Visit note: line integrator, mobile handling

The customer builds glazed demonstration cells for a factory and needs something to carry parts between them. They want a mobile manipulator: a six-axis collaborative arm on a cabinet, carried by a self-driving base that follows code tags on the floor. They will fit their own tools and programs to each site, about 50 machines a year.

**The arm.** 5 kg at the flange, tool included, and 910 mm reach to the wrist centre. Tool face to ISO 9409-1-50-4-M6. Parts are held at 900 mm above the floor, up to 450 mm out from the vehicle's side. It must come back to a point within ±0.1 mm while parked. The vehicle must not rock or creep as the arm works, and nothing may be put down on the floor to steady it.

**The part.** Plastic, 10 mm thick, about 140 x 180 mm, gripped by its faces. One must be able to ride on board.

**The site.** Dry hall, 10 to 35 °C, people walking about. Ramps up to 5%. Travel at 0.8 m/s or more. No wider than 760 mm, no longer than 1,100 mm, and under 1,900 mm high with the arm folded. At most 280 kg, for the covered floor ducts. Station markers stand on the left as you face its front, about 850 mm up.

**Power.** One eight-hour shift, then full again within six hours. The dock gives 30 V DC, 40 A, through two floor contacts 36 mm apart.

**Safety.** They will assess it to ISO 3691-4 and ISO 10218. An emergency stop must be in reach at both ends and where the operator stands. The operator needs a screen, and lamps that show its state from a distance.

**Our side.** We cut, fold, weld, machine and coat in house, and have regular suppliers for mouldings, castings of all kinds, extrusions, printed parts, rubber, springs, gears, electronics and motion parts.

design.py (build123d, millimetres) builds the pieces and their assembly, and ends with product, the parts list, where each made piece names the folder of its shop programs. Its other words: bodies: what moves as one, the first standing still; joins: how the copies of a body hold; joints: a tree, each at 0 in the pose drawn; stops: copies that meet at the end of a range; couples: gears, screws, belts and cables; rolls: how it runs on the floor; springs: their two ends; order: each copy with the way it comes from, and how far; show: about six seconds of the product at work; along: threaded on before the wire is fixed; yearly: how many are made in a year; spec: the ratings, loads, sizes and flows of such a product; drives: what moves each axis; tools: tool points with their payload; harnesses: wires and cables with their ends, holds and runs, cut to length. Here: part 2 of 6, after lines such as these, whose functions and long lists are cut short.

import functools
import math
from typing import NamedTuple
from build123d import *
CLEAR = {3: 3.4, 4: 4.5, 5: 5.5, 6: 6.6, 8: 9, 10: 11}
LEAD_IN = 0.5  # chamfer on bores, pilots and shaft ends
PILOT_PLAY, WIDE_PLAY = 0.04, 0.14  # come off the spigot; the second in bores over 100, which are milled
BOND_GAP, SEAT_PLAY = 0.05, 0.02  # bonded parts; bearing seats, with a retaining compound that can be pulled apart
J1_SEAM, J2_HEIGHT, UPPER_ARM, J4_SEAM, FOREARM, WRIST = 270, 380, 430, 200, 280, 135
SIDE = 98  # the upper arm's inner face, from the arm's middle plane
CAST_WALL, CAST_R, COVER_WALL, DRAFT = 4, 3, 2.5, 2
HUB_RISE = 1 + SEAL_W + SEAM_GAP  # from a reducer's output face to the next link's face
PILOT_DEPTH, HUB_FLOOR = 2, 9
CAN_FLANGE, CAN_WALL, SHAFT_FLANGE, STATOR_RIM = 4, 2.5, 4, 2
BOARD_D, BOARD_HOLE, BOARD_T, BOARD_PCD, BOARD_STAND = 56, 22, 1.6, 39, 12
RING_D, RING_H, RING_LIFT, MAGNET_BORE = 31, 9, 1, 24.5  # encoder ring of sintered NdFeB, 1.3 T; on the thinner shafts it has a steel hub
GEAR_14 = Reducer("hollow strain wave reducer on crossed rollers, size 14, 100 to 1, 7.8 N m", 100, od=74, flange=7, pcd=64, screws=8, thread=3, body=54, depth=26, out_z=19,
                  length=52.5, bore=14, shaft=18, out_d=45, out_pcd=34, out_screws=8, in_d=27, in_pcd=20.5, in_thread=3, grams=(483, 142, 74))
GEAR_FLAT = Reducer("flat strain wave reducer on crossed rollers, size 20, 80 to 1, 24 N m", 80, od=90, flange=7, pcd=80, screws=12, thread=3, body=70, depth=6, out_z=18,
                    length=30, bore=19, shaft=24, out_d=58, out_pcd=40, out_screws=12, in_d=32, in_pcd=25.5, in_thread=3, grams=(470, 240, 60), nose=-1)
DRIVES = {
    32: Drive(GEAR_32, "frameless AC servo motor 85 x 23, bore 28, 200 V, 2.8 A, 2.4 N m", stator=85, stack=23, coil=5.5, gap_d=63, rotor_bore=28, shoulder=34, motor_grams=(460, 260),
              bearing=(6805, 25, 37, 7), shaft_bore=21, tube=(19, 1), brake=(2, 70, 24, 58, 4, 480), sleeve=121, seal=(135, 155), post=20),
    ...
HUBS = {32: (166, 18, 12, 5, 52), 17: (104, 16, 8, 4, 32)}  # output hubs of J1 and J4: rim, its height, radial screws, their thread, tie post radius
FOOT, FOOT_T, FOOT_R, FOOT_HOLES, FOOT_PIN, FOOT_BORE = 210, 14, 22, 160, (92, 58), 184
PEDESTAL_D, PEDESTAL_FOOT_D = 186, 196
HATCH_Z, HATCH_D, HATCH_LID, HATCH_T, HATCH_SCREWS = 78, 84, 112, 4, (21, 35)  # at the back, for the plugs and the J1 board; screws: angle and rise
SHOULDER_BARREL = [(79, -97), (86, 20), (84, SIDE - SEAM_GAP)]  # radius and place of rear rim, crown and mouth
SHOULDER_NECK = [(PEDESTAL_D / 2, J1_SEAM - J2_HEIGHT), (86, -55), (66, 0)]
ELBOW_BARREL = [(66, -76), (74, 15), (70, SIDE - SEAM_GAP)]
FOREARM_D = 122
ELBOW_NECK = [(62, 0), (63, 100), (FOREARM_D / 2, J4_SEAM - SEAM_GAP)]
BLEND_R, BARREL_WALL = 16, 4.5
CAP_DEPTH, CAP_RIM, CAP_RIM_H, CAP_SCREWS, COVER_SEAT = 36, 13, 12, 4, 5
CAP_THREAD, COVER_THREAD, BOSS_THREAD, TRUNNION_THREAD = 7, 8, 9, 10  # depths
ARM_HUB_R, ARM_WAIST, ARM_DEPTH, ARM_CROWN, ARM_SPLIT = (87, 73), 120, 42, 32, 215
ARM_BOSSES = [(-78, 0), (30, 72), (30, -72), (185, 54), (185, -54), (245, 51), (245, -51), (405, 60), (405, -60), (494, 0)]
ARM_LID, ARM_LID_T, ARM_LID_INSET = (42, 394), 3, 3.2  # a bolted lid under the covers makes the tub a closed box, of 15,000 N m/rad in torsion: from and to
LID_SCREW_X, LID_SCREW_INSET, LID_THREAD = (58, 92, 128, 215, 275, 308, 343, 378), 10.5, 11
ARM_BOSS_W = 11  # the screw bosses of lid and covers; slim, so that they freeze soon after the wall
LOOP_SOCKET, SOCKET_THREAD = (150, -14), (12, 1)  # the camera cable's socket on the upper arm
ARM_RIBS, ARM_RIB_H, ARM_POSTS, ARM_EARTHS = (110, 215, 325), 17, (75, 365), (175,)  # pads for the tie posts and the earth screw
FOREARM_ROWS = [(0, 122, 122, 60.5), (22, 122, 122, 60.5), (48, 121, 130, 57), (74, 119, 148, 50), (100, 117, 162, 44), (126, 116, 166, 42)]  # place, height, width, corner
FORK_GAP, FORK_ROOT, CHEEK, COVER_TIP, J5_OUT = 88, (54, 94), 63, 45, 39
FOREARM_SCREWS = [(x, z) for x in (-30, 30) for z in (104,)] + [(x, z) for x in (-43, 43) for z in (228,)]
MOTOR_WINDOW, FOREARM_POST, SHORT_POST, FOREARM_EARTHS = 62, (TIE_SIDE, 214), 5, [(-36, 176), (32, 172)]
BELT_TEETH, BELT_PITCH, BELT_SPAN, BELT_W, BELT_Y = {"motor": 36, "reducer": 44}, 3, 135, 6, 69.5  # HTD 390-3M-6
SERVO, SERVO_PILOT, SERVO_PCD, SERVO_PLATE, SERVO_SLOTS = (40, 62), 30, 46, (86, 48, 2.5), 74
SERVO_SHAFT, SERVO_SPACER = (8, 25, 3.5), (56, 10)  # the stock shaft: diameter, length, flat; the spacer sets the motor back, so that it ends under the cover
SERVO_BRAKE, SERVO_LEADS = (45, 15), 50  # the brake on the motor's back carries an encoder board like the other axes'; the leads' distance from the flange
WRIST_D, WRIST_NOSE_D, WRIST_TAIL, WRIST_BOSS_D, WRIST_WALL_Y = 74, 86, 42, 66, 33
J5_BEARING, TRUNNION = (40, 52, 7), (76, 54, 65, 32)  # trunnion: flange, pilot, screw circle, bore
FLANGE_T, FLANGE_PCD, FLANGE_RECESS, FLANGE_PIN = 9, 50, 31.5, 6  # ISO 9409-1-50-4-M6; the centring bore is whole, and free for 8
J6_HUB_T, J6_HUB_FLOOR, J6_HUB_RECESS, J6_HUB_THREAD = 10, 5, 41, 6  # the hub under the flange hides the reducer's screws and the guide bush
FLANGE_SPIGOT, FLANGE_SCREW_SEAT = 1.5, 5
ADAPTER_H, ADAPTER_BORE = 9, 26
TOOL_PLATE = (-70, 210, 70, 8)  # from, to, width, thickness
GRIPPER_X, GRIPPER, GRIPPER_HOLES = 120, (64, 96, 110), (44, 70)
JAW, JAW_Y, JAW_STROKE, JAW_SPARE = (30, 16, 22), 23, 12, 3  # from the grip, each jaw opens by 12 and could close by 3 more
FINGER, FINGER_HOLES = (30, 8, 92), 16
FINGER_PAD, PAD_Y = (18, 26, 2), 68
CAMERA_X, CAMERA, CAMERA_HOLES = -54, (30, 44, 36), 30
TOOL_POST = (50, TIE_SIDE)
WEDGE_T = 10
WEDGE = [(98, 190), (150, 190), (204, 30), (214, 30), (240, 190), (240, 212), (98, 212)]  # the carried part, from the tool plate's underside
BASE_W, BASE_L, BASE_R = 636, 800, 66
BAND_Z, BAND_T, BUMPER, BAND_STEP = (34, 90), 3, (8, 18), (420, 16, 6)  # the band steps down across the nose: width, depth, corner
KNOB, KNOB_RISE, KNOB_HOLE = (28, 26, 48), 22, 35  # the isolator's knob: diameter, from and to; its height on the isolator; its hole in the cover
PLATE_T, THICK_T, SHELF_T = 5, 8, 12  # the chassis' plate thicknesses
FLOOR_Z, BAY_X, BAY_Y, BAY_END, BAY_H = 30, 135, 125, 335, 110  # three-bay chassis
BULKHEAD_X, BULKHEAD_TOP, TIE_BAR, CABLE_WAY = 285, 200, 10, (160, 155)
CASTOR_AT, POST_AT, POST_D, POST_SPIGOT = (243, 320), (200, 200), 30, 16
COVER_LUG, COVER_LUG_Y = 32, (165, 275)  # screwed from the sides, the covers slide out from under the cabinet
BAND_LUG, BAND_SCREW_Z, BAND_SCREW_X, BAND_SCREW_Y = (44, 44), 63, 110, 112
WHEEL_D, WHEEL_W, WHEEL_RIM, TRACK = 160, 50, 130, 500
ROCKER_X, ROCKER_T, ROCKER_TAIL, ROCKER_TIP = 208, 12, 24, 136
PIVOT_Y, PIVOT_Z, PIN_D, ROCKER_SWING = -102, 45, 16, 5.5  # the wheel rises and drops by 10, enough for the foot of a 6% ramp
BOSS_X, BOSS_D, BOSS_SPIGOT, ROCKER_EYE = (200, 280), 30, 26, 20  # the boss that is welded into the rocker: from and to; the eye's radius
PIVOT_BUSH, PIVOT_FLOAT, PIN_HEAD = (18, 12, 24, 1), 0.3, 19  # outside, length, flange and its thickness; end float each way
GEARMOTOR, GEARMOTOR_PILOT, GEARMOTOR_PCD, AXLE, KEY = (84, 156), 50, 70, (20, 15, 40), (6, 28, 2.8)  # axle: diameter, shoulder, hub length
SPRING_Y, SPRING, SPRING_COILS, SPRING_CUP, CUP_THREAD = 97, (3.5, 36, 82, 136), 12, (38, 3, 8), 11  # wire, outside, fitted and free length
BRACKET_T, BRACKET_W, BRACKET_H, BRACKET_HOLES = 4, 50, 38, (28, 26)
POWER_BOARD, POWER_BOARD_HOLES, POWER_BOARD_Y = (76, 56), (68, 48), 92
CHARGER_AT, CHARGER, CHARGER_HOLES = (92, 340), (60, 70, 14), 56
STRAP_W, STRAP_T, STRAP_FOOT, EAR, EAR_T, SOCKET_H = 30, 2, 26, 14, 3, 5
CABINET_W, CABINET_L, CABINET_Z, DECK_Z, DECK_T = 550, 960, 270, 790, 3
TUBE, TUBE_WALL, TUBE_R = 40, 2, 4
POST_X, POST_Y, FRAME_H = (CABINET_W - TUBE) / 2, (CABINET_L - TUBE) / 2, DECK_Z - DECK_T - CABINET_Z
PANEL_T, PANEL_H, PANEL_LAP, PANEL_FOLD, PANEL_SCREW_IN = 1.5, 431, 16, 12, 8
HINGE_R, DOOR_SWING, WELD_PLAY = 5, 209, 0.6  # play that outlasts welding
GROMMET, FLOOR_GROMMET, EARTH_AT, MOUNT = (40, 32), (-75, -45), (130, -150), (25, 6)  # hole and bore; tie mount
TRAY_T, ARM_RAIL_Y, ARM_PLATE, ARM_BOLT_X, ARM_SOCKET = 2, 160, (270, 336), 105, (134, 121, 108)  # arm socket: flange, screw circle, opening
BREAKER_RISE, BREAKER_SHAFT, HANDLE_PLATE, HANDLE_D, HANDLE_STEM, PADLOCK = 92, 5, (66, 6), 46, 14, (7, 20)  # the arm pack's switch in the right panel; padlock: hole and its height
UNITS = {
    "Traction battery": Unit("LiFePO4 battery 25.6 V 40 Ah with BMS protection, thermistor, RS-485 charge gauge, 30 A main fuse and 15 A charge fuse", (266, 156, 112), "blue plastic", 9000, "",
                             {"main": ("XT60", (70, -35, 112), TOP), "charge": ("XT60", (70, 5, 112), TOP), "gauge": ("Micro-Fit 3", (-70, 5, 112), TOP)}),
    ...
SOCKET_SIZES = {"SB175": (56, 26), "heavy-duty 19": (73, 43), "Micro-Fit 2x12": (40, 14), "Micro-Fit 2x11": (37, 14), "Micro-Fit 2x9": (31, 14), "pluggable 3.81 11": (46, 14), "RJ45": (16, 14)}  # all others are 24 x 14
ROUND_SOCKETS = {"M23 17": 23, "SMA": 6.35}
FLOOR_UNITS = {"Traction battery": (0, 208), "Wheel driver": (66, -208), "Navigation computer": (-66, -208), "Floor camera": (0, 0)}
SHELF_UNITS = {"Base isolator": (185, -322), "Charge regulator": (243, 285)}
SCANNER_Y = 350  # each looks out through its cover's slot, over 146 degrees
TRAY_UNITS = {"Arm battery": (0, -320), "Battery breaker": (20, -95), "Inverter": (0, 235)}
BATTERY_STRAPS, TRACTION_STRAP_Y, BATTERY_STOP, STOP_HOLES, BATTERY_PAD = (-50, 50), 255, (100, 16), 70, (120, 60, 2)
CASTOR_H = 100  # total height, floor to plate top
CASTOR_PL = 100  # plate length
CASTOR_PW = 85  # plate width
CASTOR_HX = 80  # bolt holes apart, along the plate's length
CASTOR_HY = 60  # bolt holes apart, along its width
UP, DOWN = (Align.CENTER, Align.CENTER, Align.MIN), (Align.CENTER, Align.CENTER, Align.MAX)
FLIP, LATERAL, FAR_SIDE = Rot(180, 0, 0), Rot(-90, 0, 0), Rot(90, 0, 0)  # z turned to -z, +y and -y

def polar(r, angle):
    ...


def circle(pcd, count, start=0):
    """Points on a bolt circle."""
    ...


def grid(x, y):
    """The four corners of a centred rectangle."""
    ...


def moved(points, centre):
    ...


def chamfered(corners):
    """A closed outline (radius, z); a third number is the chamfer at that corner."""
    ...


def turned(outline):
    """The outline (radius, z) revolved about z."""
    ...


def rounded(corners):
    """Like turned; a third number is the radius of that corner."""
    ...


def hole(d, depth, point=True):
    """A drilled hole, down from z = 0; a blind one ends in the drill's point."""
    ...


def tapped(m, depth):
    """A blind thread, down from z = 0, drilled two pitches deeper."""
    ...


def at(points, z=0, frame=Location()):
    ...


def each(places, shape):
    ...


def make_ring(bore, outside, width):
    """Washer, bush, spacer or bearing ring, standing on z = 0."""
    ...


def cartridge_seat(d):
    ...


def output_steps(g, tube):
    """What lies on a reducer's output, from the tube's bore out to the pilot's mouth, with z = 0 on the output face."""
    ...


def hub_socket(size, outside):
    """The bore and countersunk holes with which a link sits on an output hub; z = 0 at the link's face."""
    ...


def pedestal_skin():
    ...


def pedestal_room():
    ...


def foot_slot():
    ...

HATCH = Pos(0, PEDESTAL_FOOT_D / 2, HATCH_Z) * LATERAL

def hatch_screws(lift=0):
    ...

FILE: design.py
def make_pedestal():
    with BuildPart() as pedestal:
        add(pedestal_skin())
        add(pedestal_room(), mode=Mode.SUBTRACT)
        add(Pos(0, 0, J1_SEAM - DRIVES[32].face) * cartridge_seat(DRIVES[32]), mode=Mode.SUBTRACT)
        with GridLocations(FOOT_HOLES, FOOT_HOLES, 2, 2):
            Hole(CLEAR[8] / 2)
        with Locations(FOOT_PIN):
            Hole(3.01, FOOT_T)
        extrude(foot_slot(), FOOT_T, mode=Mode.SUBTRACT)
        with Locations(HATCH):
            Hole(HATCH_D / 2, 20)
        with Locations(hatch_screws()):
            Hole(1.5, 2 * CAST_WALL)
    return pedestal.part


def crowned(rows, inset=0, past=0):
    """A barrel about z whose side is an arc through three (radius, z); past runs the arc on beyond both ends."""
    with BuildPart(mode=Mode.PRIVATE) as barrel:
        with BuildSketch(Plane.XZ):
            with BuildLine():
                arc = ThreePointArc(*[(r - inset, z) for r, z in rows], mode=Mode.PRIVATE)
                ends = [(arc.arc_center.X + math.sqrt(arc.radius ** 2 - (z - arc.arc_center.Y) ** 2), z) for z in (rows[0][1] - past, rows[2][1] + past)]
                ThreePointArc(ends[0], arc @ 0.5, ends[1])
                Polyline(ends[1], (0, ends[1][1]), (0, ends[0][1]), ends[0])
            make_face()
        revolve(axis=Axis.Z)
    return barrel.part


def tee_skin(barrel, neck):
    """A barrel along y blended into a neck along z."""
    with BuildPart(mode=Mode.PRIVATE) as skin:
        add(LATERAL * Rot(0, 0, math.copysign(90, neck[1][1])) * crowned(barrel, past=30))
        add(Rot(0, 0, 90) * crowned(neck))
        fillet(skin.edges().filter_by(GeomType.BSPLINE), BLEND_R)
        split(bisect_by=Plane.XZ.offset(-barrel[0][1]), keep=Keep.BOTTOM)
        split(bisect_by=Plane.XZ.offset(-barrel[2][1]), keep=Keep.TOP)
    return skin.part


def barrel_room(barrel, d):
    """The cored inside of a barrel, between the cap's rim and the cartridge's screw ring."""
    (rim, rear), ring = barrel[0], SIDE - d.face + d.ring_foot
    with BuildPart(mode=Mode.PRIVATE) as room:
        add(crowned(barrel, BARREL_WALL))
        add(turned([(0, rear), (rim - CAP_RIM - 2, rear), (rim - CAP_RIM - 2, rear + CAP_RIM_H), (rim + 15, rear + CAP_RIM_H + 8), (rim + 15, ring - 6), (d.gear.pcd / 2 + 4, ring),
                    (d.sleeve / 2 - 3, ring), (d.sleeve / 2 - 3, ring + 4), (0, ring + 4)]), mode=Mode.INTERSECT)
        fillet(room.edges().filter_by(lambda e: e.is_closed).sort_by(SortBy.LENGTH)[-2:], CAST_R)
    return LATERAL * room.part


def cap_place(barrel):
    return Pos(0, barrel[0][1], 0) * FAR_SIDE


def cap_screws(barrel):
    return circle(2 * barrel[0][0] - CAP_RIM - 1, CAP_SCREWS, 45)


def barrel_cuts(barrel, d):
    """Machining of a barrel: the cartridge's seat in front, the cap's pilot and threads behind."""
    return [LATERAL * Pos(0, 0, SIDE - d.face) * cartridge_seat(d), cap_place(barrel) * hole(2 * (barrel[0][0] - CAP_RIM), CAP_RIM_H + 2, False),
            *each(at(cap_screws(barrel), 0, cap_place(barrel)), tapped(3, CAP_THREAD))]


@functools.cache
def shoulder_skin():
    return tee_skin(SHOULDER_BARREL, SHOULDER_NECK)


def shoulder_room():
    foot, (rim, high, *_) = SHOULDER_NECK[0][1], HUBS[32]
    with BuildPart(mode=Mode.PRIVATE) as room:
        add(turned([(0, foot), (rim / 2 - 5, foot), (rim / 2 - 5, foot + high + 5), (rim / 2 + 1, foot + high + 12), (80, -55), (72, -28), (60, 0), (0, 0)]))
        for y, reach in ((SIDE - DRIVES[32].face + DRIVES[32].ring_foot - 4, 70), (SHOULDER_BARREL[0][1] + CAP_RIM_H + 6, -30)):  # the barrel's rings stay whole
            with BuildSketch(Plane.XZ.offset(-y)):
                Circle(SHOULDER_BARREL[2][0] - 2)
            extrude(amount=-reach, mode=Mode.SUBTRACT)
        add(barrel_room(SHOULDER_BARREL, DRIVES[32]))
    return room.part


def make_shoulder():
    with BuildPart() as shoulder:
        add(shoulder_skin())
        add(shoulder_room(), mode=Mode.SUBTRACT)
        add(barrel_cuts(SHOULDER_BARREL, DRIVES[32]), mode=Mode.SUBTRACT)
        add(Pos(0, 0, SHOULDER_NECK[0][1]) * hub_socket(32, PEDESTAL_D), mode=Mode.SUBTRACT)
    return shoulder.part


@functools.cache
def elbow_skin():
    return tee_skin(ELBOW_BARREL, ELBOW_NECK)


def elbow_room():
    d = DRIVES[17]
    ring, r = J4_SEAM - d.face + d.ring_foot, ELBOW_NECK[0][0] - BARREL_WALL
    with BuildPart(mode=Mode.PRIVATE) as room:
        add(rounded([(0, 0), (r, 0), (r, ring, 2 * CAST_R), (d.sleeve / 2 - 3, ring), (d.sleeve / 2 - 3, ring + 4), (0, ring + 4)]))
        with BuildSketch(Plane.XZ.offset(-(SIDE - DRIVES[25].face + DRIVES[25].ring_foot - 4))):  # the barrel's screw ring stays whole
            Circle(ELBOW_BARREL[2][0])
        extrude(amount=-40, mode=Mode.SUBTRACT)
        add(barrel_room(ELBOW_BARREL, DRIVES[25]))
    return room.part


ELBOW_SOCKET = Pos(-ELBOW_NECK[1][0], 0, ELBOW_NECK[1][1]) * Rot(0, -90, 0)


def make_camera_socket():
    with BuildPart() as socket:
        with BuildSketch():
            RegularPolygon(7.5, 6, major_radius=False)
        extrude(amount=3)
        Cylinder(SOCKET_THREAD[0] / 2, 16)
    return socket.part


def make_elbow():
    with BuildPart() as elbow:
        add(elbow_skin())
        add(elbow_room(), mode=Mode.SUBTRACT)
        add(barrel_cuts(ELBOW_BARREL, DRIVES[25]), mode=Mode.SUBTRACT)
        add(Pos(0, 0, J4_SEAM - DRIVES[17].face) * cartridge_seat(DRIVES[17]), mode=Mode.SUBTRACT)
        with Locations(ELBOW_SOCKET):
            Hole(SOCKET_THREAD[0] / 2, 2 * CAST_WALL)
    return elbow.part


def dome(r, depth):
    with BuildPart(mode=Mode.PRIVATE) as shape:
        Cone(r, r - 0.16 * depth, depth, align=UP)
        fillet(shape.edges().sort_by(Axis.Z)[-1], depth - 6)
    return shape.part


def make_cap(barrel):
    r = barrel[0][0]
    with BuildPart() as cap:
        add(dome(r, CAP_DEPTH))
        with BuildPart(mode=Mode.SUBTRACT):
            add(dome(r - COVER_WALL, CAP_DEPTH - COVER_WALL))
            Cylinder(r, COVER_WALL, align=UP, mode=Mode.SUBTRACT)
            with BuildSketch():  # screw bosses, run out into the wall
                with PolarLocations(r, CAP_SCREWS, 45):
                    SlotCenterToCenter(CAP_RIM + 1, 12)
            extrude(amount=CAP_DEPTH, mode=Mode.SUBTRACT)
        Cylinder(r - CAP_RIM - 0.3, 3, align=DOWN)  # pilot
        chamfer(cap.edges().sort_by(Axis.Z)[0], LEAD_IN)
        Cylinder(r - CAP_RIM - 0.3 - COVER_WALL, 8, mode=Mode.SUBTRACT)
        with Locations(at(cap_screws(barrel), CAP_DEPTH)):
            CounterBoreHole(CLEAR[3] / 2, 3.3, CAP_DEPTH - COVER_SEAT)
    return cap.part


def arm_flank():
    """The arc that is tangent to both hubs and to the waist: its radius, and how far the waist lies from each hub."""
    low, high = 100, 20000
    for _ in range(60):
        flank = (low + high) / 2
        x1, x2 = (math.sqrt((flank + r) ** 2 - (flank + ARM_WAIST / 2) ** 2) for r in ARM_HUB_R)
        low, high = (flank, high) if x1 + x2 < UPPER_ARM else (low, flank)
    return flank, x1, x2


def arm_socket_place():
    (flank, waist, _), (x, z) = arm_flank(), LOOP_SOCKET
    return Pos(waist, -flank - ARM_WAIST / 2, 0) * Rot(0, 0, math.degrees(math.asin((waist - x) / flank))) * Pos(0, flank, 0) * Rot(90 + DRAFT, 0, 0) * Pos(0, z, 0)


def lid_screws():
    flank, waist, _ = arm_flank()
    return [(x, s * round(flank + ARM_WAIST / 2 - math.sqrt((flank + LID_SCREW_INSET) ** 2 - (x - waist) ** 2), 1)) for x in LID_SCREW_X for s in (1, -1)]


def arm_outline(inset=0):
    """The upper arm from the side: two hubs and two hollow flanks."""
    (r1, r2), half, (flank, x1, x2) = ARM_HUB_R, ARM_WAIST / 2, arm_flank()
    a = Vector(x1, flank + half).normalized() * (r1 - inset)
    b = Vector(UPPER_ARM, 0) + Vector(-x2, flank + half).normalized() * (r2 - inset)
    with BuildSketch(mode=Mode.PRIVATE) as outline:
        with BuildLine():
            for s in (1, -1):
                ThreePointArc((a.X, s * a.Y), (x1, s * (half - inset)), (b.X, s * b.Y))
            ThreePointArc(a, (inset - r1, 0), (a.X, -a.Y))
            ThreePointArc(b, (UPPER_ARM + r2 - inset, 0), (b.X, -b.Y))
        make_face()
    return outline.sketch


def arm_body(inset, depth, edge):
    """A drafted, round-edged body from the parting face z = 0, up (cover) or down (casting)."""
    with BuildPart(mode=Mode.PRIVATE) as body:
        extrude(arm_outline(inset), amount=abs(depth), dir=(0, 0, math.copysign(1, depth)))
        draft(body.faces().filter_by(GeomType.CYLINDER), Plane.XY, math.copysign(DRAFT, depth))
        fillet(body.edges().group_by(Axis.Z)[-1 if depth > 0 else 0], edge)
    return body.part


ARM_HUBS = [(0, DRIVES[32]), (UPPER_ARM, DRIVES[25])]
ARM_OUTPUT_Z = -ARM_DEPTH - HUB_RISE  # the reducers' output faces, from the parting face
ARM_PAD_Z = CAST_WALL + 8 - ARM_DEPTH


def upper_arm_skin(stock=0):
    """The tub with its two hubs; stock is what their machined faces carry."""
    with BuildPart(mode=Mode.PRIVATE) as skin:
        add(arm_body(0, -ARM_DEPTH, 14))
        for x, d in ARM_HUBS:
            with Locations((x, 0, -ARM_DEPTH)):
                high = HUB_RISE + PILOT_DEPTH + stock
                add(turned([(0, 0), (d.seal[0] / 2 + 1.3 * stock, 0), (d.seal[0] / 2 + stock, -high), (0, -high)]))
    return skin.part


def upper_arm_room():
    """The cored inside, less its bosses, ribs and pads."""
    floor = CAST_WALL - ARM_DEPTH
    with BuildPart(mode=Mode.PRIVATE) as room:
        add(arm_body(CAST_WALL, floor, 9))
        with BuildSketch():  # screw bosses, run out into the wall
            for x, y in ARM_BOSSES + lid_screws():
                SlotCenterPoint(Vector(x, y) + Vector(x * (y == 0), y).normalized() * 10, (x, y), ARM_BOSS_W)
        extrude(amount=-ARM_DEPTH, mode=Mode.SUBTRACT)
        with BuildSketch(Plane.XZ):
            with Locations([(x, floor) for x in ARM_RIBS]):
                Polygon((-6, 0), (6, 0), (3, 3), (2, ARM_RIB_H), (-2, ARM_RIB_H), (-3, 3), align=None)
        extrude(amount=ARM_HUB_R[0], both=True, mode=Mode.SUBTRACT)
        with Locations([(x, 0, floor) for x in ARM_POSTS + ARM_EARTHS]):
            Cone(8, 6, ARM_PAD_Z - floor + 2, align=UP, mode=Mode.SUBTRACT)
        for x, d in ARM_HUBS:  # dishes for the output screws
            with Locations((x, 0, floor)):
                Cone(d.gear.out_pcd / 2 + 10, d.gear.out_pcd / 2 + 16, floor - ARM_OUTPUT_Z - HUB_FLOOR - 2, align=DOWN)
    return room.part


def make_upper_arm():
    with BuildPart() as arm:
        add(upper_arm_skin())
        add(upper_arm_room(), mode=Mode.SUBTRACT)
        for x, d in ARM_HUBS:
            g, tube, spot = d.gear, d.tube[0] + BOND_GAP, d.gear.out_pcd / 2 + 7
            with Locations((x, 0, ARM_OUTPUT_Z)):
                add(turned(chamfered([(0, HUB_FLOOR + 3), (spot, HUB_FLOOR + 3), (spot, HUB_FLOOR), (tube / 2, HUB_FLOOR), *output_steps(g, tube),
                                      (d.seal[0] / 2 - 1, -PILOT_DEPTH), (d.seal[0] / 2 + 1, 2 - PILOT_DEPTH), (d.seal[0] / 2 + 1, -4), (0, -4)])), mode=Mode.SUBTRACT)
                with PolarLocations(g.out_pcd / 2, g.out_screws):
                    Hole(CLEAR[g.thread] / 2)
        with Locations([(x, 0, ARM_PAD_Z) for x in ARM_POSTS + ARM_EARTHS]):
            Cylinder(9, 3, align=UP, mode=Mode.SUBTRACT)
            add(tapped(3, CAP_THREAD), mode=Mode.SUBTRACT)
        add(each(at(ARM_BOSSES), tapped(4, BOSS_THREAD)) + each(at(lid_screws()), tapped(5, LID_THREAD)), mode=Mode.SUBTRACT)
        with Locations(arm_socket_place()):
            Hole(SOCKET_THREAD[0] / 2, 2 * CAST_WALL)
    return arm.part


def make_arm_lid():
    with BuildPart() as lid:
        with BuildSketch():
            add(arm_outline(ARM_LID_INSET))
            with Locations((sum(ARM_LID) / 2, 0)):
                Rectangle(ARM_LID[1] - ARM_LID[0], 2 * ARM_HUB_R[0], mode=Mode.INTERSECT)
            for x, y in ARM_BOSSES:  # notches for the covers' bosses
                if ARM_LID[0] < x < ARM_LID[1]:
                    SlotCenterPoint((x, 2 * y), (x, y), 17, mode=Mode.SUBTRACT)
        extrude(amount=ARM_LID_T)
        with Locations(lid_screws()):
            Hole(CLEAR[5] / 2)
    return lid.part


def make_arm_cover(upper):
    with BuildPart() as cover:
        add(arm_body(0, ARM_CROWN, ARM_CROWN - 2))
        with BuildPart(mode=Mode.SUBTRACT):
            add(arm_body(COVER_WALL, ARM_CROWN - COVER_WALL, ARM_CROWN - 2 - COVER_WALL))
            with Locations(ARM_BOSSES):
                Cylinder(7.5, ARM_CROWN, align=UP, mode=Mode.SUBTRACT)
        with Locations(at(ARM_BOSSES, ARM_CROWN)):
            CounterBoreHole(CLEAR[4] / 2, 4, ARM_CROWN - COVER_SEAT)
        split(bisect_by=Plane.YZ.offset(ARM_SPLIT + (0.4 if upper else -0.4)), keep=Keep.TOP if upper else Keep.BOTTOM)  # two covers, to fit the printer
    return cover.part


@functools.cache
def forearm_skin(inset=0):
    """Round at J4, swelling to a full section, and closed by a barrel about J5."""
    start, high, wide, corner = FOREARM_ROWS[-1]
    with BuildPart(mode=Mode.PRIVATE) as skin:
        for z, h, w, r in FOREARM_ROWS:
            with BuildSketch(Plane.XY.offset(z)):
                RectangleRounded(h - 2 * inset, w - 2 * inset, r - inset)
        loft()
        extrude(skin.faces().sort_by(Axis.Z)[-1], amount=FOREARM - start)
        with BuildSketch(Plane.XY.offset(FOREARM)):
            RectangleRounded(high - 2 * inset, wide - 2 * inset, corner - inset)
            split(bisect_by=Plane.YZ, keep=Keep.BOTTOM)
        revolve(axis=Axis((0, 0, FOREARM), (0, 1, 0)), revolution_arc=180)
    return skin.part


def fork_gap():
    """The room between the cheeks; it opens away from the parting, for the wrist's swing and for draft."""
    with BuildPart(mode=Mode.PRIVATE) as gap:
        for x, root, wide in ((-62, FORK_ROOT[1], FORK_GAP + 4), (0, FORK_ROOT[0], FORK_GAP), (62, FORK_ROOT[1], FORK_GAP + 4)):
            with BuildSketch(Plane.YZ.offset(x)):
                with Locations((0, FOREARM - root)):
                    RectangleRounded(wide, 200, 8, align=(Align.CENTER, Align.MIN))
        loft(ruled=True)
    return gap.part


def forearm_room():
    rim, high, *_ = HUBS[17]
    with BuildPart(mode=Mode.PRIVATE) as room:
        add(forearm_skin(CAST_WALL))
        with Locations((0, 0, high + 6)):
            Box(FOREARM_D, 2 * (CHEEK - 7), FOREARM - FORK_ROOT[0], align=UP, mode=Mode.INTERSECT)
        with BuildSketch(Plane.XZ):  # the wall at the fork's root
            with Locations((0, FOREARM - CAST_WALL - 2)):
                Polygon((-62, -FORK_ROOT[1]), (0, -FORK_ROOT[0]), (62, -FORK_ROOT[1]), (62, 0), (-62, 0), align=None)
        extrude(amount=CHEEK, both=True, mode=Mode.SUBTRACT)
        Cylinder(rim / 2 - 5, high + 8, align=UP)
    return room.part


def cheek_place(side, z=0):
    """On the drive cheek (1) or the cable cheek (-1); z points outward."""
    return Pos(0, side * CHEEK, z) * (LATERAL if side > 0 else FAR_SIDE)


def cheek_points(side, points):
    return [Pos(x, 0, z) * cheek_place(side) for x, z in points]


J5_SEAT = J5_OUT + GEAR_FLAT.out_z - GEAR_FLAT.flange  # the flange's output side bears here
SERVO_Z = FOREARM - BELT_SPAN


def make_forearm():
    g = GEAR_FLAT
    with BuildPart() as forearm:
        add(forearm_skin())
        Box(2 * FOREARM_D, 2 * CHEEK, 2 * FOREARM, align=UP, mode=Mode.INTERSECT)
        add([fork_gap(), forearm_room()], mode=Mode.SUBTRACT)
        add(hub_socket(17, FOREARM_D), mode=Mode.SUBTRACT)
        with Locations(cheek_place(1, SERVO_Z)):
            Hole(MOTOR_WINDOW / 2)
            with GridLocations(SERVO_SLOTS, 0, 2, 1):
                Hole(2, 9)
        with Locations(cheek_place(1, FOREARM)):
            seat = J5_SEAT - CHEEK
            add(turned([(0, 0), (g.od / 2 + 0.5, 0), (g.od / 2 + 0.5, seat), (g.body / 2 + 0.02 + LEAD_IN, seat), (g.body / 2 + 0.02, seat - LEAD_IN), (g.body / 2 + 0.02, -25), (0, -25)]), mode=Mode.SUBTRACT)
            with PolarLocations(g.pcd / 2, g.screws):
                Hole(g.thread / 2, 25)
        with Locations(cheek_place(-1, FOREARM)):
            CounterSinkHole(TRUNNION[1] / 2, TRUNNION[1] / 2 + LEAD_IN, 25, 90)
            with PolarLocations(TRUNNION[2] / 2, 4, 45):
                add(tapped(4, TRUNNION_THREAD), mode=Mode.SUBTRACT)
        add(each(cheek_points(1, FOREARM_SCREWS) + cheek_points(-1, FOREARM_SCREWS + FOREARM_EARTHS + [FOREARM_POST]), tapped(3, COVER_THREAD)), mode=Mode.SUBTRACT)
    return forearm.part


def make_forearm_cover():
    """Cut from the forearm's skin beyond a cheek; the same cover serves both sides."""
    with BuildPart() as cover:
        add(forearm_skin())
        with BuildPart(mode=Mode.SUBTRACT):
            add(forearm_skin(COVER_WALL))
            with Locations(cheek_points(1, FOREARM_SCREWS)):
                Cylinder(5.5, 50, mode=Mode.SUBTRACT)
        split(bisect_by=Plane.XZ.offset(-CHEEK), keep=Keep.BOTTOM)
        split(bisect_by=Plane.XY.offset(COVER_TIP))  # no feather edge
        with Locations([place * Pos(0, 0, 25) for place in cheek_points(1, FOREARM_SCREWS)]):
            CounterBoreHole(CLEAR[3] / 2, 3.3, 25 - COVER_SEAT)
    return cover.part


WRIST_SEAT = WRIST - FLANGE_T - J6_HUB_T - GEAR_14.out_z
WRIST_MOUTH = WRIST_SEAT + DRIVES[14].mouth
WRIST_HALF = J5_OUT + PILOT_DEPTH


@functools.cache
def wrist_skin():
    with BuildPart(mode=Mode.PRIVATE) as skin:
        with BuildSketch(Plane.XZ) as side:
            Polygon((0, -WRIST_TAIL), (WRIST_D / 2, -WRIST_TAIL), (WRIST_D / 2, 62), (WRIST_NOSE_D / 2, 88), (WRIST_NOSE_D / 2, WRIST_MOUTH), (0, WRIST_MOUTH), align=None)
            fillet([v for v in side.vertices() if v.X > 1 and v.Y < WRIST_MOUTH - 1], 22)
        revolve(axis=Axis.Z)
        Cylinder(WRIST_BOSS_D / 2, 2 * WRIST_HALF, rotation=(90, 0, 0))
    return skin.part


def wrist_room():
    ring, r = WRIST_SEAT + DRIVES[14].ring_foot, WRIST_D / 2 - 4.5
    with BuildPart(mode=Mode.PRIVATE) as room:
        with BuildSketch(Plane.XZ) as side:
            Polygon((0, CAST_WALL - WRIST_TAIL), (r, CAST_WALL - WRIST_TAIL), (r, ring - 5), (DRIVES[14].sleeve / 2 - 3, ring), (DRIVES[14].sleeve / 2 - 3, ring + 4), (0, ring + 4), align=None)
            fillet([v for v in side.vertices() if v.X > 1 and v.Y < 0], 17)
        revolve(axis=Axis.Z)
    return room.part


def make_wrist():
    g, (_, seat, wide) = GEAR_FLAT, J5_BEARING
    with BuildPart() as wrist:
        add(wrist_skin())
        add([wrist_room(), Pos(0, 0, WRIST_SEAT) * cartridge_seat(DRIVES[14])], mode=Mode.SUBTRACT)
        with Locations(Pos(0, J5_OUT, 0) * FAR_SIDE):
            add(turned(chamfered([*output_steps(g, 0), (g.out_d / 2 + 2, -PILOT_DEPTH), (0, -PILOT_DEPTH - 1)])), mode=Mode.SUBTRACT)
            with PolarLocations(g.out_pcd / 2, g.out_screws):
                Hole(CLEAR[g.thread] / 2, 8)
        with Locations(Pos(0, -WRIST_HALF, 0) * FAR_SIDE):
            CounterSinkHole((seat + SEAT_PLAY) / 2, seat / 2 + LEAD_IN, wide + 0.5, 90)
            Hole(seat / 2 - 2, WRIST_HALF + WRIST_WALL_Y)  # the driver's way, and the seat of the output screws
    return wrist.part


def trunnion_outline():
    flange, pilot, _, bore = (size / 2 for size in TRUNNION)
    journal, shoulder = (J5_BEARING[0] - SEAT_PLAY) / 2, WRIST_HALF - CHEEK
    return chamfered([(bore, 3, 2), (flange, 3, LEAD_IN), (flange, 0), (pilot - 0.02, 0), (pilot - 0.02, shoulder + 4, LEAD_IN), (journal + 1.7, shoulder + 4), (journal + 1.7, shoulder),
                      (journal, shoulder), (journal, shoulder - J5_BEARING[2], LEAD_IN), (bore, shoulder - J5_BEARING[2], 1)])


def make_trunnion():
    with BuildPart() as trunnion:
        add(turned(trunnion_outline()))
        with PolarLocations(TRUNNION[2] / 2, 4, 45):
            Hole(CLEAR[4] / 2)
    return trunnion.part


SERVO_BACK = SERVO[1] + SERVO_BRAKE[1]


def make_servo_case():
    side, long = SERVO
    with BuildPart() as case:
        Box(side, side, long, align=DOWN)
        chamfer(case.edges().filter_by(Axis.Z), 2)
        Cylinder(SERVO_PILOT / 2, 2.5, align=UP)
        with Locations((0, 0, -SERVO_BACK)):
            Cylinder(SERVO_BRAKE[0] / 2, SERVO_BRAKE[1], align=UP)
            with PolarLocations(BOARD_PCD / 2, 3):
                Hole(1.5, 7.5)
        with PolarLocations(SERVO_PCD / 2, 2, 45):
            Hole(2, 9)
        Hole(SERVO_SHAFT[0] / 2 + 0.05)
    return case.part


PULLEY_Z = BELT_Y - CHEEK - 1.2  # both pulleys' inner face, from the cheek
PULLEY_H = BELT_W + 2.4
PULLEY_R = {on: teeth * BELT_PITCH / (2 * math.pi) - 0.38 for on, teeth in BELT_TEETH.items()}  # over the teeth
SET_SCREW = Pos(0, 0, PULLEY_H / 2) * Rot(0, 90, 0)  # in the motor's pulley, onto the shaft's flat


def make_servo_shaft():
    (d, long, flat), tail = SERVO_SHAFT, RING_LIFT + RING_H
    with BuildPart() as shaft:
        with Locations((0, 0, long)):
            Cylinder(d / 2, long + SERVO_BACK + tail, align=DOWN)
        with Locations([(0, s * (flat + 2), -SERVO_BACK) for s in (1, -1)]):  # two flats drive the encoder ring
            Box(d, 4, tail, align=DOWN, mode=Mode.SUBTRACT)
        with Locations((flat + 2, 0, long)):
            Box(4, d, 20, align=DOWN, mode=Mode.SUBTRACT)
    return shaft.part


def make_servo_spacer():
    with BuildPart() as spacer:
        with BuildSketch():
            Circle(SERVO_SPACER[0] / 2)
            add(pierce(([(0, 0)], SERVO_PILOT + 0.3), (circle(SERVO_PCD, 2, 45), CLEAR[4])), mode=Mode.SUBTRACT)
        extrude(amount=SERVO_SPACER[1])
    return spacer.part


def make_servo_plate():
    with BuildPart() as plate:
        with BuildSketch():
            RectangleRounded(*SERVO_PLATE[:2], 8)
            Circle(SERVO_PILOT / 2 + 0.15, mode=Mode.SUBTRACT)
            with PolarLocations(SERVO_PCD / 2, 2, 45):
                Circle(CLEAR[4] / 2, mode=Mode.SUBTRACT)
            with GridLocations(SERVO_SLOTS, 0, 2, 1):  # slots set the belt's tension
                SlotCenterToCenter(4, CLEAR[4], rotation=90, mode=Mode.SUBTRACT)
        extrude(amount=SERVO_PLATE[2])
    return plate.part


def make_pulley(on):
    r = PULLEY_R[on]
    with BuildPart() as pulley:
        with BuildSketch():
            Circle(r)
            with PolarLocations(r - 0.3, BELT_TEETH[on]):
                Circle(0.92, mode=Mode.SUBTRACT)
        extrude(amount=PULLEY_H)
        with Locations((0, 0, 0), (0, 0, PULLEY_H - 1)):
            Cylinder(r + 2.5, 1, align=UP)
        if on == "reducer":
            Hole(GEAR_FLAT.in_d / 2 + 0.01, PULLEY_WEB)
            with Locations((0, 0, PULLEY_H)):
                CounterBoreHole(GEAR_FLAT.bore / 2, GEAR_FLAT.in_d / 2, PULLEY_H - PULLEY_WEB - SHAFT_FLANGE)
            with PolarLocations(GEAR_FLAT.in_pcd / 2, 6):
                Hole(CLEAR[3] / 2)
        else:
            Hole(SERVO_SHAFT[0] / 2 + 0.01)
            with Locations(SET_SCREW):
                Cylinder(1.5, r, align=UP, mode=Mode.SUBTRACT)
    return pulley.part


PULLEY_WEB = J5_OUT + GEAR_FLAT.out_z - GEAR_FLAT.in_z - CHEEK - PULLEY_Z


def belt_outline(lift):
    """Round both pulleys; the motor's is on the origin, and the reducer's toward -y."""
    small, large = PULLEY_R["motor"] + lift, PULLEY_R["reducer"] + lift
    lean = math.degrees(math.asin((large - small) / BELT_SPAN))
    side = [polar(small, lean), moved([polar(large, lean)], (0, -BELT_SPAN))[0]]
    with BuildSketch(mode=Mode.PRIVATE) as outline:
        add(pierce(([(0, 0)], 2 * small), ([(0, -BELT_SPAN)], 2 * large)))
        Polygon(*[(-x, y) for x, y in side], *side[::-1], align=None)
    return outline.sketch


def make_belt():
    with BuildPart() as belt:
        with BuildSketch():
            add(belt_outline(1.25))
            add(belt_outline(0.02), mode=Mode.SUBTRACT)  # teeth left off
        extrude(amount=BELT_W)
    return belt.part


def j6_hub_outline():
    d = DRIVES[14]
    rim, tube, recess = d.seal[0] / 2, d.tube[0] + BOND_GAP, J6_HUB_RECESS / 2
    return chamfered([*output_steps(d.gear, tube), (rim, -PILOT_DEPTH, 1), (rim, J6_HUB_T, 0.3), (recess, J6_HUB_T, 0.3), (recess, J6_HUB_FLOOR), (tube / 2, J6_HUB_FLOOR)])


J6_HUB_SCREWS, FLANGE_SCREWS = circle(GEAR_14.out_pcd, GEAR_14.out_screws, 22.5), circle(FLANGE_PCD, 8, 22.5)


def make_j6_hub():
    with BuildPart() as hub:
        add(turned(j6_hub_outline()))
        with Locations(J6_HUB_SCREWS):
            Hole(CLEAR[3] / 2)
        add(each(at(FLANGE_SCREWS, J6_HUB_T), tapped(3, J6_HUB_THREAD)), mode=Mode.SUBTRACT)
    return hub.part

def flange_outline():
    rim, spigot, bore = DRIVES[14].seal[0] / 2, (J6_HUB_RECESS - SEAT_PLAY) / 2, FLANGE_RECESS / 2
    return chamfered([(bore, -FLANGE_SPIGOT), (spigot, -FLANGE_SPIGOT, 0.3), (spigot, 0), (rim, 0, 0.3), (rim, FLANGE_T, LEAD_IN), (bore, FLANGE_T, LEAD_IN)])


def make_tool_flange():
    with BuildPart() as flange:
        add(turned(flange_outline()))
        with Locations(at(FLANGE_SCREWS, FLANGE_T)):
            CounterBoreHole(CLEAR[3] / 2, 3, FLANGE_T - FLANGE_SCREW_SEAT)
        with PolarLocations(FLANGE_PCD / 2, 4, 45):
            Hole(3)
        with Locations((FLANGE_PCD / 2, 0)):
            Hole(FLANGE_PIN / 2)
    return flange.part


# ================================================================ tool
def adapter_outline():
    rim, spigot, bore = DRIVES[14].seal[0] / 2, (FLANGE_RECESS - PILOT_PLAY) / 2, ADAPTER_BORE / 2
    return chamfered([(bore, -4, LEAD_IN), (spigot, -4, LEAD_IN), (spigot, 0), (rim, 0, LEAD_IN), (rim, ADAPTER_H, LEAD_IN), (spigot, ADAPTER_H), (spigot, ADAPTER_H + 4, LEAD_IN), (bore, ADAPTER_H + 4, 1.5)])


def make_tool_adapter():
    with BuildPart() as adapter:
        add(turned(adapter_outline()))
        with PolarLocations(FLANGE_PCD / 2, 4, 45):
            Hole(CLEAR[6] / 2)
        with Locations((FLANGE_PCD / 2, 0)):
            Hole((FLANGE_PIN + SEAT_PLAY) / 2)
    return adapter.part


GRIPPER_SCREWS = [(GRIPPER_X + x, y) for x, y in grid(*GRIPPER_HOLES)]
CAMERA_SCREWS = [(CAMERA_X, s * CAMERA_HOLES / 2) for s in (1, -1)]


def make_tool_plate():
    start, end, wide, thick = TOOL_PLATE
    with BuildPart() as plate:
        with BuildSketch() as outline:
            with Locations(((start + end) / 2, 0)):
                Rectangle(end - start, wide)
            with Locations((GRIPPER_X, 0)):
                Rectangle(GRIPPER[0] + 6, GRIPPER[1])
            fillet(outline.vertices(), 6)
            Circle(FLANGE_RECESS / 2 + 0.15, mode=Mode.SUBTRACT)
            for points, d in ((circle(FLANGE_PCD, 4, 45), CLEAR[6]), (GRIPPER_SCREWS, CLEAR[6]), (CAMERA_SCREWS, CLEAR[3]), ([TOOL_POST], 3), ([(FLANGE_PCD / 2, 0)], FLANGE_PIN + SEAT_PLAY)):
                with Locations(points):
                    Circle(d / 2, mode=Mode.SUBTRACT)
        extrude(amount=thick)
    return plate.part


def make_gripper_body():
    long, wide, high = GRIPPER
    with BuildPart() as body:
        with BuildSketch():
            RectangleRounded(long, wide, 12)
        extrude(amount=high)
        chamfer(body.edges().group_by(Axis.Z)[-1], 3)
        with BuildSketch(Plane.XY.offset(high - 22)):  # seam of the guide housing
            Rectangle(long, wide)
            RectangleRounded(long - 2, wide - 2, 11, mode=Mode.SUBTRACT)
        extrude(amount=1.5, mode=Mode.SUBTRACT)
        slot = JAW[1] + JAW_STROKE + JAW_SPARE
        with GridLocations(0, 2 * JAW_Y + JAW_STROKE - JAW_SPARE, 1, 2):  # T-slots of the jaws
            with Locations((0, 0, high)):
                Box(JAW[0] + 0.1, slot, 6, align=DOWN, mode=Mode.SUBTRACT)
            with Locations((0, 0, high - 5.95)):
                Box(JAW[0] + 8.1, slot, 6.1, align=DOWN, mode=Mode.SUBTRACT)
        with GridLocations(*GRIPPER_HOLES, 2, 2):
            Hole(3, 12)
        with Locations((-long / 2, 0, 60)):
            Cylinder(5, 12, rotation=(0, 90, 0))  # M8 socket
    return body.part


def make_gripper_jaw():
    with BuildPart() as jaw:
        with Locations((0, 0, -6)):
            Box(JAW[0], JAW[1], JAW[2] + 6, align=UP)
            Box(JAW[0] + 8, JAW[1], 6, align=DOWN)
        with Locations(Pos(0, JAW[1] / 2, JAW[2] / 2 + 1) * LATERAL):
            with GridLocations(FINGER_HOLES, 0, 2, 1):
                CounterBoreHole(CLEAR[4] / 2, 4, 3)
    return jaw.part


def make_finger():
    """Lies on z = 0 against the jaw; y runs from the screws to the tip."""
    wide, thick, long = FINGER
    with BuildPart() as finger:
        with BuildSketch() as outline:
            Polygon((-wide / 2, -10), (wide / 2, -10), (wide / 2, 30), (wide / 2 - 5, long - 10), (5 - wide / 2, long - 10), (-wide / 2, 30), align=None)
            fillet(outline.vertices(), 4)
        extrude(amount=thick)
        with GridLocations(FINGER_HOLES, 0, 2, 1):
            Hole(2)
    return finger.part


def make_finger_pad():
    """Grips an oiled part with a friction of 0.3: 84 N at the full 140 N."""
    with BuildPart() as pad:
        with BuildSketch():
            RectangleRounded(*FINGER_PAD[:2], 3)
        extrude(amount=FINGER_PAD[2])
    return pad.part


def make_wrist_camera():
    with BuildPart() as camera:
        Box(*CAMERA, align=UP)
        fillet(camera.edges().filter_by(Axis.Z), 3)
        with Locations((0, 0, CAMERA[2])):
            Cylinder(13, 10, align=UP)  # lens with its ring light
        with Locations((0, 0, CAMERA[2] + 10)):
            Hole(8, 2)
        with GridLocations(0, CAMERA_HOLES, 1, 2):
            Hole(1.5, 6)
        with Locations((CAMERA[0] / 2, 0, 28)):
            Cylinder(5, 6, rotation=(0, 90, 0))
    return camera.part


def make_carried_part():
    with BuildPart() as wedge:
        with BuildSketch() as outline:
            Polygon(*WEDGE, align=None)
            fillet(outline.vertices(), 5)
        extrude(amount=WEDGE_T)
    return wedge.part


# ================================================================ sheet work
def pierce(*patterns):
    """Round holes as one sketch: (points, diameter) for each pattern."""
    with BuildSketch(mode=Mode.PRIVATE) as holes:
        for points, d in patterns:
            with Locations(*points):
                Circle(d / 2)
    return holes.sketch


def folded(corners, t, r, width):
    """A sheet bent along y. corners (x, z) trace one face; the metal lies to their left; r is the inside radius."""
    points = [Vector(*c) for c in corners]
    ways = [(b - a).normalized() for a, b in zip(points, points[1:])]
    lefts = [Vector(-w.Y, w.X) for w in ways]
    others = [p + (a + b) * (t / (1 + a.dot(b))) for p, a, b in zip(points, [lefts[0]] + lefts, lefts + [lefts[-1]])]
    with BuildPart(mode=Mode.PRIVATE) as sheet:
        with BuildSketch(Plane.XZ) as section:
            Polygon(*points, *others[::-1], align=None)
            for k in range(1, len(points) - 1):
                left_turn = ways[k - 1].cross(ways[k]).Z > 0
                for corner, radius in ((points[k], r + t * left_turn), (others[k], r + t * (not left_turn))):
                    fillet(section.vertices().sort_by_distance(corner)[0], radius)
        extrude(amount=width / 2, both=True)
    return sheet.part


def unit_holes(name, centre=(0, 0)):
    """The mounting holes of a bought unit."""
    (long, wide, _), ears = UNITS[name].size, UNITS[name].ears
    span, pitch = (long + EAR, wide - 24) if ears == "x" else (wide + EAR, long - 24)
    holes = grid(span, min(pitch, 340)) if pitch > 60 else [(span / 2, 0), (-span / 2, 0)]
    return [(centre[0] + (a if ears == "x" else b), centre[1] + (b if ears == "x" else a)) for a, b in holes] if ears in ("x", "y") else []


def strap_arch(name):
    """Half the width and the height that a strap spans. The traction pack's goes over its bay, from shelf to shelf."""
    long, _, high = UNITS[name].size
    return (BAY_X + PLATE_T, FLOOR_Z + PLATE_T + high - CASTOR_H - SHELF_T) if name == "Traction battery" else (long / 2, high)


def strap_holes(name, centre):
    return [(centre[0] + s * (strap_arch(name)[0] + STRAP_FOOT - 7), centre[1]) for s in (1, -1)]


def battery_stops(name, centre, sides):
    return [(centre[0], centre[1] + s * (UNITS[name].size[1] + BATTERY_STOP[1]) / 2) for s in sides]


FLOOR_STOPS, TRAY_STOPS = battery_stops("Traction battery", FLOOR_UNITS["Traction battery"], [1]), battery_stops("Arm battery", TRAY_UNITS["Arm battery"], [1, -1])


def stop_screws(centres):
    return [p for centre in centres for p in moved(circle(STOP_HOLES, 2), centre)]


def make_battery_stop():
    with BuildPart() as bar:
        with BuildSketch():
            RectangleRounded(*BATTERY_STOP, 3)
            add(pierce((circle(STOP_HOLES, 2), CLEAR[5])), mode=Mode.SUBTRACT)
        extrude(amount=PLATE_T)
    return bar.part


def socket_place(spot, out):
    return Plane(origin=spot, z_dir=out, x_dir=(0, 1, 0) if out[0] else (1, 0, 0)).location


KNOB_SEAT = Pos(0, -UNITS["Base isolator"].size[1] / 2, KNOB_RISE) * FAR_SIDE
BREAKER_SEAT = Pos(UNITS["Battery breaker"].size[0] / 2, 0, BREAKER_RISE) * Plane.YZ.location
BREAKER_REACH = CABINET_W / 2 + PANEL_T - TRAY_UNITS["Battery breaker"][0] - BREAKER_SEAT.position.X  # to the right panel's face
BREAKER_HOLE = TRAY_UNITS["Battery breaker"][1], TUBE + TRAY_T + BREAKER_RISE - FRAME_H / 2


def make_unit(name):
    unit = UNITS[name]
    long, wide, high = unit.size
    with BuildPart() as box:
        Box(long, wide, high, align=UP)
        fillet(box.edges().filter_by(Axis.Z), 30 if name == "Safety scanner" else 4)
        if not unit.ears:
            chamfer(box.edges().group_by(Axis.Z)[-1], 2)
        if name == "Safety scanner":  # the window runs round the head
            add(turned([(32, 58), (60, 58), (60, 86), (38, 86)]), mode=Mode.SUBTRACT)
        if name in ("Inverter", "Arm controller"):  # cooling slots
            with Locations((0, 0, high / 2 + 5)):
                with GridLocations(long, 16, 2, int(wide / 20)):
                    Box(6, 6, high / 2, mode=Mode.SUBTRACT)
        if name in ("Base isolator", "Battery breaker"):
            with Locations(KNOB_SEAT if name == "Base isolator" else BREAKER_SEAT):
                Hole(4.05, 12)
        if unit.ears == "rail":  # claws for the rail, EN 60715
            Box(long - 8, 45, 5, align=DOWN)
            Box(long, 35.2, 1.1, align=DOWN, mode=Mode.SUBTRACT)
            Box(long, 33.8, 5, align=DOWN, mode=Mode.SUBTRACT)
        elif unit.ears:
            Box(long + 2 * EAR * (unit.ears == "x") - 8 * (unit.ears == "y"), wide + 2 * EAR * (unit.ears == "y") - 8 * (unit.ears == "x"), EAR_T, align=UP)
            with Locations(unit_holes(name)):
                Hole(CLEAR[4] / 2)
        for plug, spot, out in unit.sockets.values():
            with Locations(socket_place(spot, out)):
                if plug in ROUND_SOCKETS:
                    Cylinder(ROUND_SOCKETS[plug] / 2, SOCKET_H, align=UP)
                else:
                    Box(*SOCKET_SIZES.get(plug, (24, 14)), SOCKET_H, align=UP)
    return box.part


def make_isolator_knob():
    d, near, far = KNOB
    with BuildPart() as knob:
        add(turned(chamfered([(0, -11.9), (4, -11.9), (4, near), (d / 2, near), (d / 2, far - 10, 1), (0, far - 10)])))
        with BuildSketch(Plane.XY.offset(far - 10)):
            SlotOverall(d - 2, 8, rotation=90)
        extrude(amount=10)
        with Locations(Pos(0, 0, far - 5) * Rot(0, 90, 0)):  # for a padlock
            Hole(2.5)
    return knob.part


def make_breaker_shaft():
    with BuildPart() as shaft:
        Box(BREAKER_SHAFT, BREAKER_SHAFT, BREAKER_REACH, align=UP)
        chamfer(shaft.edges().group_by(Axis.Z)[-1], 1)
        Cylinder(4, 23.8)
    return shaft.part


def padlock_ear(near):
    """An ear, 4 thick, that stands on the handle's plate so far out along x."""
    d, high = PADLOCK
    with BuildPart(mode=Mode.PRIVATE) as ear:
        with BuildSketch(Plane.YZ.offset(near)):
            with Locations((0, high)):
                Circle(d)
                Rectangle(2 * d, high - HANDLE_PLATE[1], align=(Align.CENTER, Align.MAX))
                Circle(d / 2, mode=Mode.SUBTRACT)
        extrude(amount=4)
    return ear.part


def make_handle_plate():
    side, thick = HANDLE_PLATE
    with BuildPart() as plate:
        with BuildSketch():
            RectangleRounded(side, side, 6)
        extrude(amount=thick)
        Cylinder(11, 16, align=DOWN)
        Hole(HANDLE_STEM / 2 + 0.05)
        add(padlock_ear(HANDLE_D / 2 + 1))
    return plate.part


def make_breaker_handle():
    """Drawn on; a quarter turn brings its ear in line with the plate's."""
    with BuildPart() as handle:
        with Locations((0, 0, HANDLE_PLATE[1])):
            Cylinder(HANDLE_D / 2, 5, align=UP)
            Cylinder(HANDLE_STEM / 2, HANDLE_PLATE[1] + 16, align=DOWN)
        with BuildSketch(Plane.XY.offset(HANDLE_PLATE[1])):
            SlotOverall(HANDLE_D - 2, 11)
        extrude(amount=26)
        fillet(handle.edges().group_by(Axis.Z)[-1], 2)
        add(Rot(0, 0, -90) * padlock_ear(HANDLE_D / 2 - 5.5))
        Box(BREAKER_SHAFT + 0.1, BREAKER_SHAFT + 0.1, 16, align=DOWN, mode=Mode.SUBTRACT)
    return handle.part


def strap_profile(name):
    half, high = strap_arch(name)
    x = half + 0.3
    return [(-x - STRAP_FOOT - 2, 0), (-x, 0), (-x, high), (x, high), (x, 0), (x + STRAP_FOOT + 2, 0)], STRAP_T, STRAP_T


def make_strap(name):
    with BuildPart() as strap:
        add(folded(*strap_profile(name), STRAP_W))
        with Locations(strap_holes(name, (0, 0))):
            Hole(3)
    return strap.part


def make_battery_pad():
    with BuildPart() as pad:
        with BuildSketch():
            RectangleRounded(*BATTERY_PAD[:2], 5)
        extrude(amount=BATTERY_PAD[2])
    return pad.part


def make_power_board():
    with BuildPart() as board:
        with BuildSketch():
            RectangleRounded(*POWER_BOARD, 2)
            add(pierce((grid(*POWER_BOARD_HOLES), 3.2)), mode=Mode.SUBTRACT)
        extrude(amount=BOARD_T)
    return board.part


# ================================================================ base
FLOOR_TOP, SHELF_TOP, AXLE_Z, TOP_PLATE_Z = FLOOR_Z + PLATE_T, CASTOR_H + SHELF_T, WHEEL_D / 2, CABINET_Z - THICK_T
LUG_X, LUG_Y = BASE_W / 2 - BAND_T - PLATE_T, BASE_L / 2 - BAND_T - PLATE_T
ROCKER_MID = ROCKER_X + ROCKER_T / 2
SPRING_FOOT = AXLE_Z + ROCKER_TAIL / 2 + SPRING_CUP[1]
BRACKET_Z = SPRING_FOOT + SPRING[2] + SPRING_CUP[1]
CHARGER_SCREWS = [(CHARGER_AT[0], CHARGER_AT[1] + s * CHARGER_HOLES / 2) for s in (1, -1)]


def make_chassis_floor():
    unit_screws = [p for name, centre in FLOOR_UNITS.items() for p in unit_holes(name, centre)] + [p for s in (1, -1) for p in unit_holes("Safety scanner", (0, s * SCANNER_Y))]
    with BuildPart() as floor:
        with BuildSketch():
            Rectangle(2 * BAY_X, 2 * LUG_Y)
            with GridLocations(2 * BAY_X, 0, 2, 1):  # the gear motors swing here
                RectangleRounded(180, 116, 10, mode=Mode.SUBTRACT)
            add(pierce(([(0, 0)], 48), ([CHARGER_AT], 20), (unit_screws + CHARGER_SCREWS, 4), (stop_screws(FLOOR_STOPS), 5),
                       ([(x, y + POWER_BOARD_Y) for x, y in grid(*POWER_BOARD_HOLES)], 3)), mode=Mode.SUBTRACT)
        extrude(amount=PLATE_T)
    return floor.part


def bracket_screws(side):
    return [(side * ROCKER_MID + s * BRACKET_HOLES[0] / 2, BRACKET_Z + BRACKET_HOLES[1]) for s in (1, -1)]


def tail_stop(side):
    """The height at which the rocker's tail meets the bulkhead, rising (1) or dropping (-1)."""
    swing = math.radians(ROCKER_SWING)
    return PIVOT_Z + side * (BAY_Y + PLATE_T - PIVOT_Y) * math.tan(swing) + (AXLE_Z + side * ROCKER_TAIL / 2 - PIVOT_Z) / math.cos(swing)


def make_bulkhead():
    ear, inner, outer = BRACKET_Z + BRACKET_H, ROCKER_MID - BRACKET_W / 2 - 5, ROCKER_MID + BRACKET_W / 2 + 5
    half = [(LUG_X, FLOOR_TOP), (LUG_X, FLOOR_Z + BAND_LUG[1]), (BULKHEAD_X, SHELF_TOP + 6), (BULKHEAD_X, BULKHEAD_TOP - 30), (outer, ear), (inner, ear), (inner - 18, BULKHEAD_TOP)]
    with BuildPart() as bulkhead:
        with BuildSketch():
            Polygon(*half, *[(-x, z) for x, z in half[::-1]], align=None)
            with Locations((0, BULKHEAD_TOP - TIE_BAR - 35)):
                RectangleRounded(220, 70, 10, mode=Mode.SUBTRACT)
            with Locations((0, tail_stop(-1))):
                with GridLocations(2 * ROCKER_MID, 0, 2, 1):
                    Rectangle(ROCKER_T + 3, tail_stop(1) - tail_stop(-1), align=(Align.CENTER, Align.MIN), mode=Mode.SUBTRACT)
            add(pierce((bracket_screws(1) + bracket_screws(-1), 5), ([CABLE_WAY, (-CABLE_WAY[0], CABLE_WAY[1])], GROMMET[0])), mode=Mode.SUBTRACT)
        extrude(amount=PLATE_T)
    return bulkhead.part


def make_bay_side():
    with BuildPart() as side:
        with BuildSketch() as outline:
            Rectangle(BAY_END - BAY_Y - PLATE_T, BAY_H, align=(Align.CENTER, Align.MIN))
            fillet(outline.vertices().group_by(Axis.Y)[-1], 3)
        extrude(amount=PLATE_T)
    return side.part


def make_castor_shelf():
    """One shape serves all four corners, so each has the holes for the strap, the isolator and the charge regulator."""
    inner, near, (outer, far) = BAY_X + PLATE_T, BAY_Y + PLATE_T, (CASTOR_AT[0] + CASTOR_PW / 2 + 3.5, CASTOR_AT[1] + CASTOR_PL / 2 + 3.5)
    unit_screws = [p for name, (x, y) in SHELF_UNITS.items() for p in unit_holes(name, (x, abs(y)))]
    with BuildPart() as shelf:
        with BuildSketch() as outline:
            Polygon((inner, near), (outer, near), (outer, far), (inner, far), align=None)
            fillet(outline.vertices().group_by(Axis.Y)[-1], 10)
            with Locations([(LUG_X, y) for y in COVER_LUG_Y]):
                Rectangle(40, COVER_LUG + 12, align=(Align.MAX, Align.CENTER))
            with Locations((ROCKER_MID, near)):  # the rocker's tail passes here
                RectangleRounded(ROCKER_T + 8, 24, 3, mode=Mode.SUBTRACT)
            add(pierce((moved(grid(CASTOR_HY, CASTOR_HX), CASTOR_AT), 8), ([POST_AT], POST_SPIGOT + 0.3), (unit_screws, 4), (strap_holes("Traction battery", (0, TRACTION_STRAP_Y))[:1], 5)), mode=Mode.SUBTRACT)
        extrude(amount=SHELF_T)
    return shelf.part


def make_band_lug():
    with BuildPart() as lug:
        with BuildSketch():
            RectangleRounded(*BAND_LUG, 2, align=(Align.CENTER, Align.MIN))
            add(pierce(([(0, BAND_SCREW_Z - FLOOR_Z)], 5)), mode=Mode.SUBTRACT)
        extrude(amount=PLATE_T)
    return lug.part


def make_cover_lug():
    with BuildPart() as lug:
        with BuildSketch():
            RectangleRounded(COVER_LUG, COVER_LUG, 2)
            Circle(2.5, mode=Mode.SUBTRACT)
        extrude(amount=PLATE_T)
    return lug.part


LOAD_POST_H, POST_THREAD = TOP_PLATE_Z - SHELF_TOP, (8, 20)


def post_outline():
    return chamfered([(0, LOAD_POST_H), (POST_D / 2, LOAD_POST_H, LEAD_IN), (POST_D / 2, 0), (POST_SPIGOT / 2, 0), (POST_SPIGOT / 2, -6, LEAD_IN), (0, -6)])


def make_load_post():
    with BuildPart() as post:
        add(turned(post_outline()))
        add(Pos(0, 0, LOAD_POST_H) * tapped(*POST_THREAD), mode=Mode.SUBTRACT)
    return post.part


def make_pivot_lug():
    with BuildPart() as lug:
        with BuildSketch():
            Circle(PIN_D)
            Polygon((0, -PIN_D), (0, PIN_D), (-BAY_Y - PIVOT_Y, PIN_D + 12), (-BAY_Y - PIVOT_Y, -PIN_D), align=None)
            Circle(PIN_D / 2, mode=Mode.SUBTRACT)
        extrude(amount=THICK_T)
    return lug.part


CUP_SEAT = Pos(SPRING_Y, ROCKER_TAIL / 2, ROCKER_T / 2) * LATERAL


def make_rocker():
    """x runs along the base from the wheel's axis, y is up."""
    eye = (PIVOT_Y, PIVOT_Z - AXLE_Z)
    arm = [(-math.hypot(*eye), ROCKER_EYE), (-20, 40)]
    tail = [(20, 40), (SPRING_Y - 24, ROCKER_TAIL / 2), (ROCKER_TIP, ROCKER_TAIL / 2)]
    with BuildPart() as rocker:
        with BuildSketch():
            Circle(GEARMOTOR[0] / 2 + 4)
            with Locations(eye):
                Circle(ROCKER_EYE)
            for half, droop in ((arm, math.degrees(math.atan(eye[1] / eye[0]))), (tail, 0)):
                Polygon(*[(x, -y) for x, y in half], *half[::-1], rotation=droop, align=None)
            add(pierce(([(0, 0)], GEARMOTOR_PILOT + 0.3), ([eye], BOSS_SPIGOT + 0.3), (circle(GEARMOTOR_PCD, 4, 45), CLEAR[6])), mode=Mode.SUBTRACT)
        extrude(amount=ROCKER_T)
        add(CUP_SEAT * tapped(6, CUP_THREAD), mode=Mode.SUBTRACT)
    return rocker.part


BOSS_L, BOSS_MID = BOSS_X[1] - BOSS_X[0], sum(BOSS_X) / 2
LUG_GAP = BOSS_L + 2 * (PIVOT_BUSH[3] + PIVOT_FLOAT)
PIN_GRIP, CLIP_GROOVE = LUG_GAP + 2 * THICK_T + WELD_PLAY, (12, 1.35)


def boss_outline():
    """z runs outward from the inner end; the rocker lies against the shoulder."""
    bore, shoulder = PIVOT_BUSH[0], ROCKER_X + ROCKER_T - BOSS_X[0]
    return chamfered([(bore / 2, 0), (BOSS_SPIGOT / 2, 0, LEAD_IN), (BOSS_SPIGOT / 2, shoulder), (BOSS_D / 2, shoulder), (BOSS_D / 2, BOSS_L, LEAD_IN), (bore / 2, BOSS_L)])


def make_rocker_boss():
    return turned(boss_outline())


def make_pivot_bush():
    """Its flange stands on z = 0."""
    outside, long, flange, thick = PIVOT_BUSH
    return turned(chamfered([(PIN_D / 2, thick), (flange / 2, thick), (flange / 2, 0), (outside / 2, 0), (outside / 2, thick - long, LEAD_IN), (PIN_D / 2, thick - long)]))


def pin_outline():
    r = PIN_D / 2 - 0.025
    return chamfered([(0, 3), (PIN_HEAD / 2, 3, LEAD_IN), (PIN_HEAD / 2, 0), (r, 0), (r, -PIN_GRIP - 4.5, 1), (0, -PIN_GRIP - 4.5)])


def make_pivot_pin():
    with BuildPart() as pin:
        add(turned(pin_outline()))
        add(Pos(0, 0, -PIN_GRIP - CLIP_GROOVE[1]) * make_ring(CLIP_GROOVE[0], PIN_D + 1, CLIP_GROOVE[1]), mode=Mode.SUBTRACT)
    return pin.part


def make_pin_clip():
    with BuildPart() as clip:
        add(make_ring(CLIP_GROOVE[0], 23, 1.3))
        Box(12, 10.4, 3, align=(Align.MIN, Align.CENTER, Align.CENTER), mode=Mode.SUBTRACT)
    return clip.part
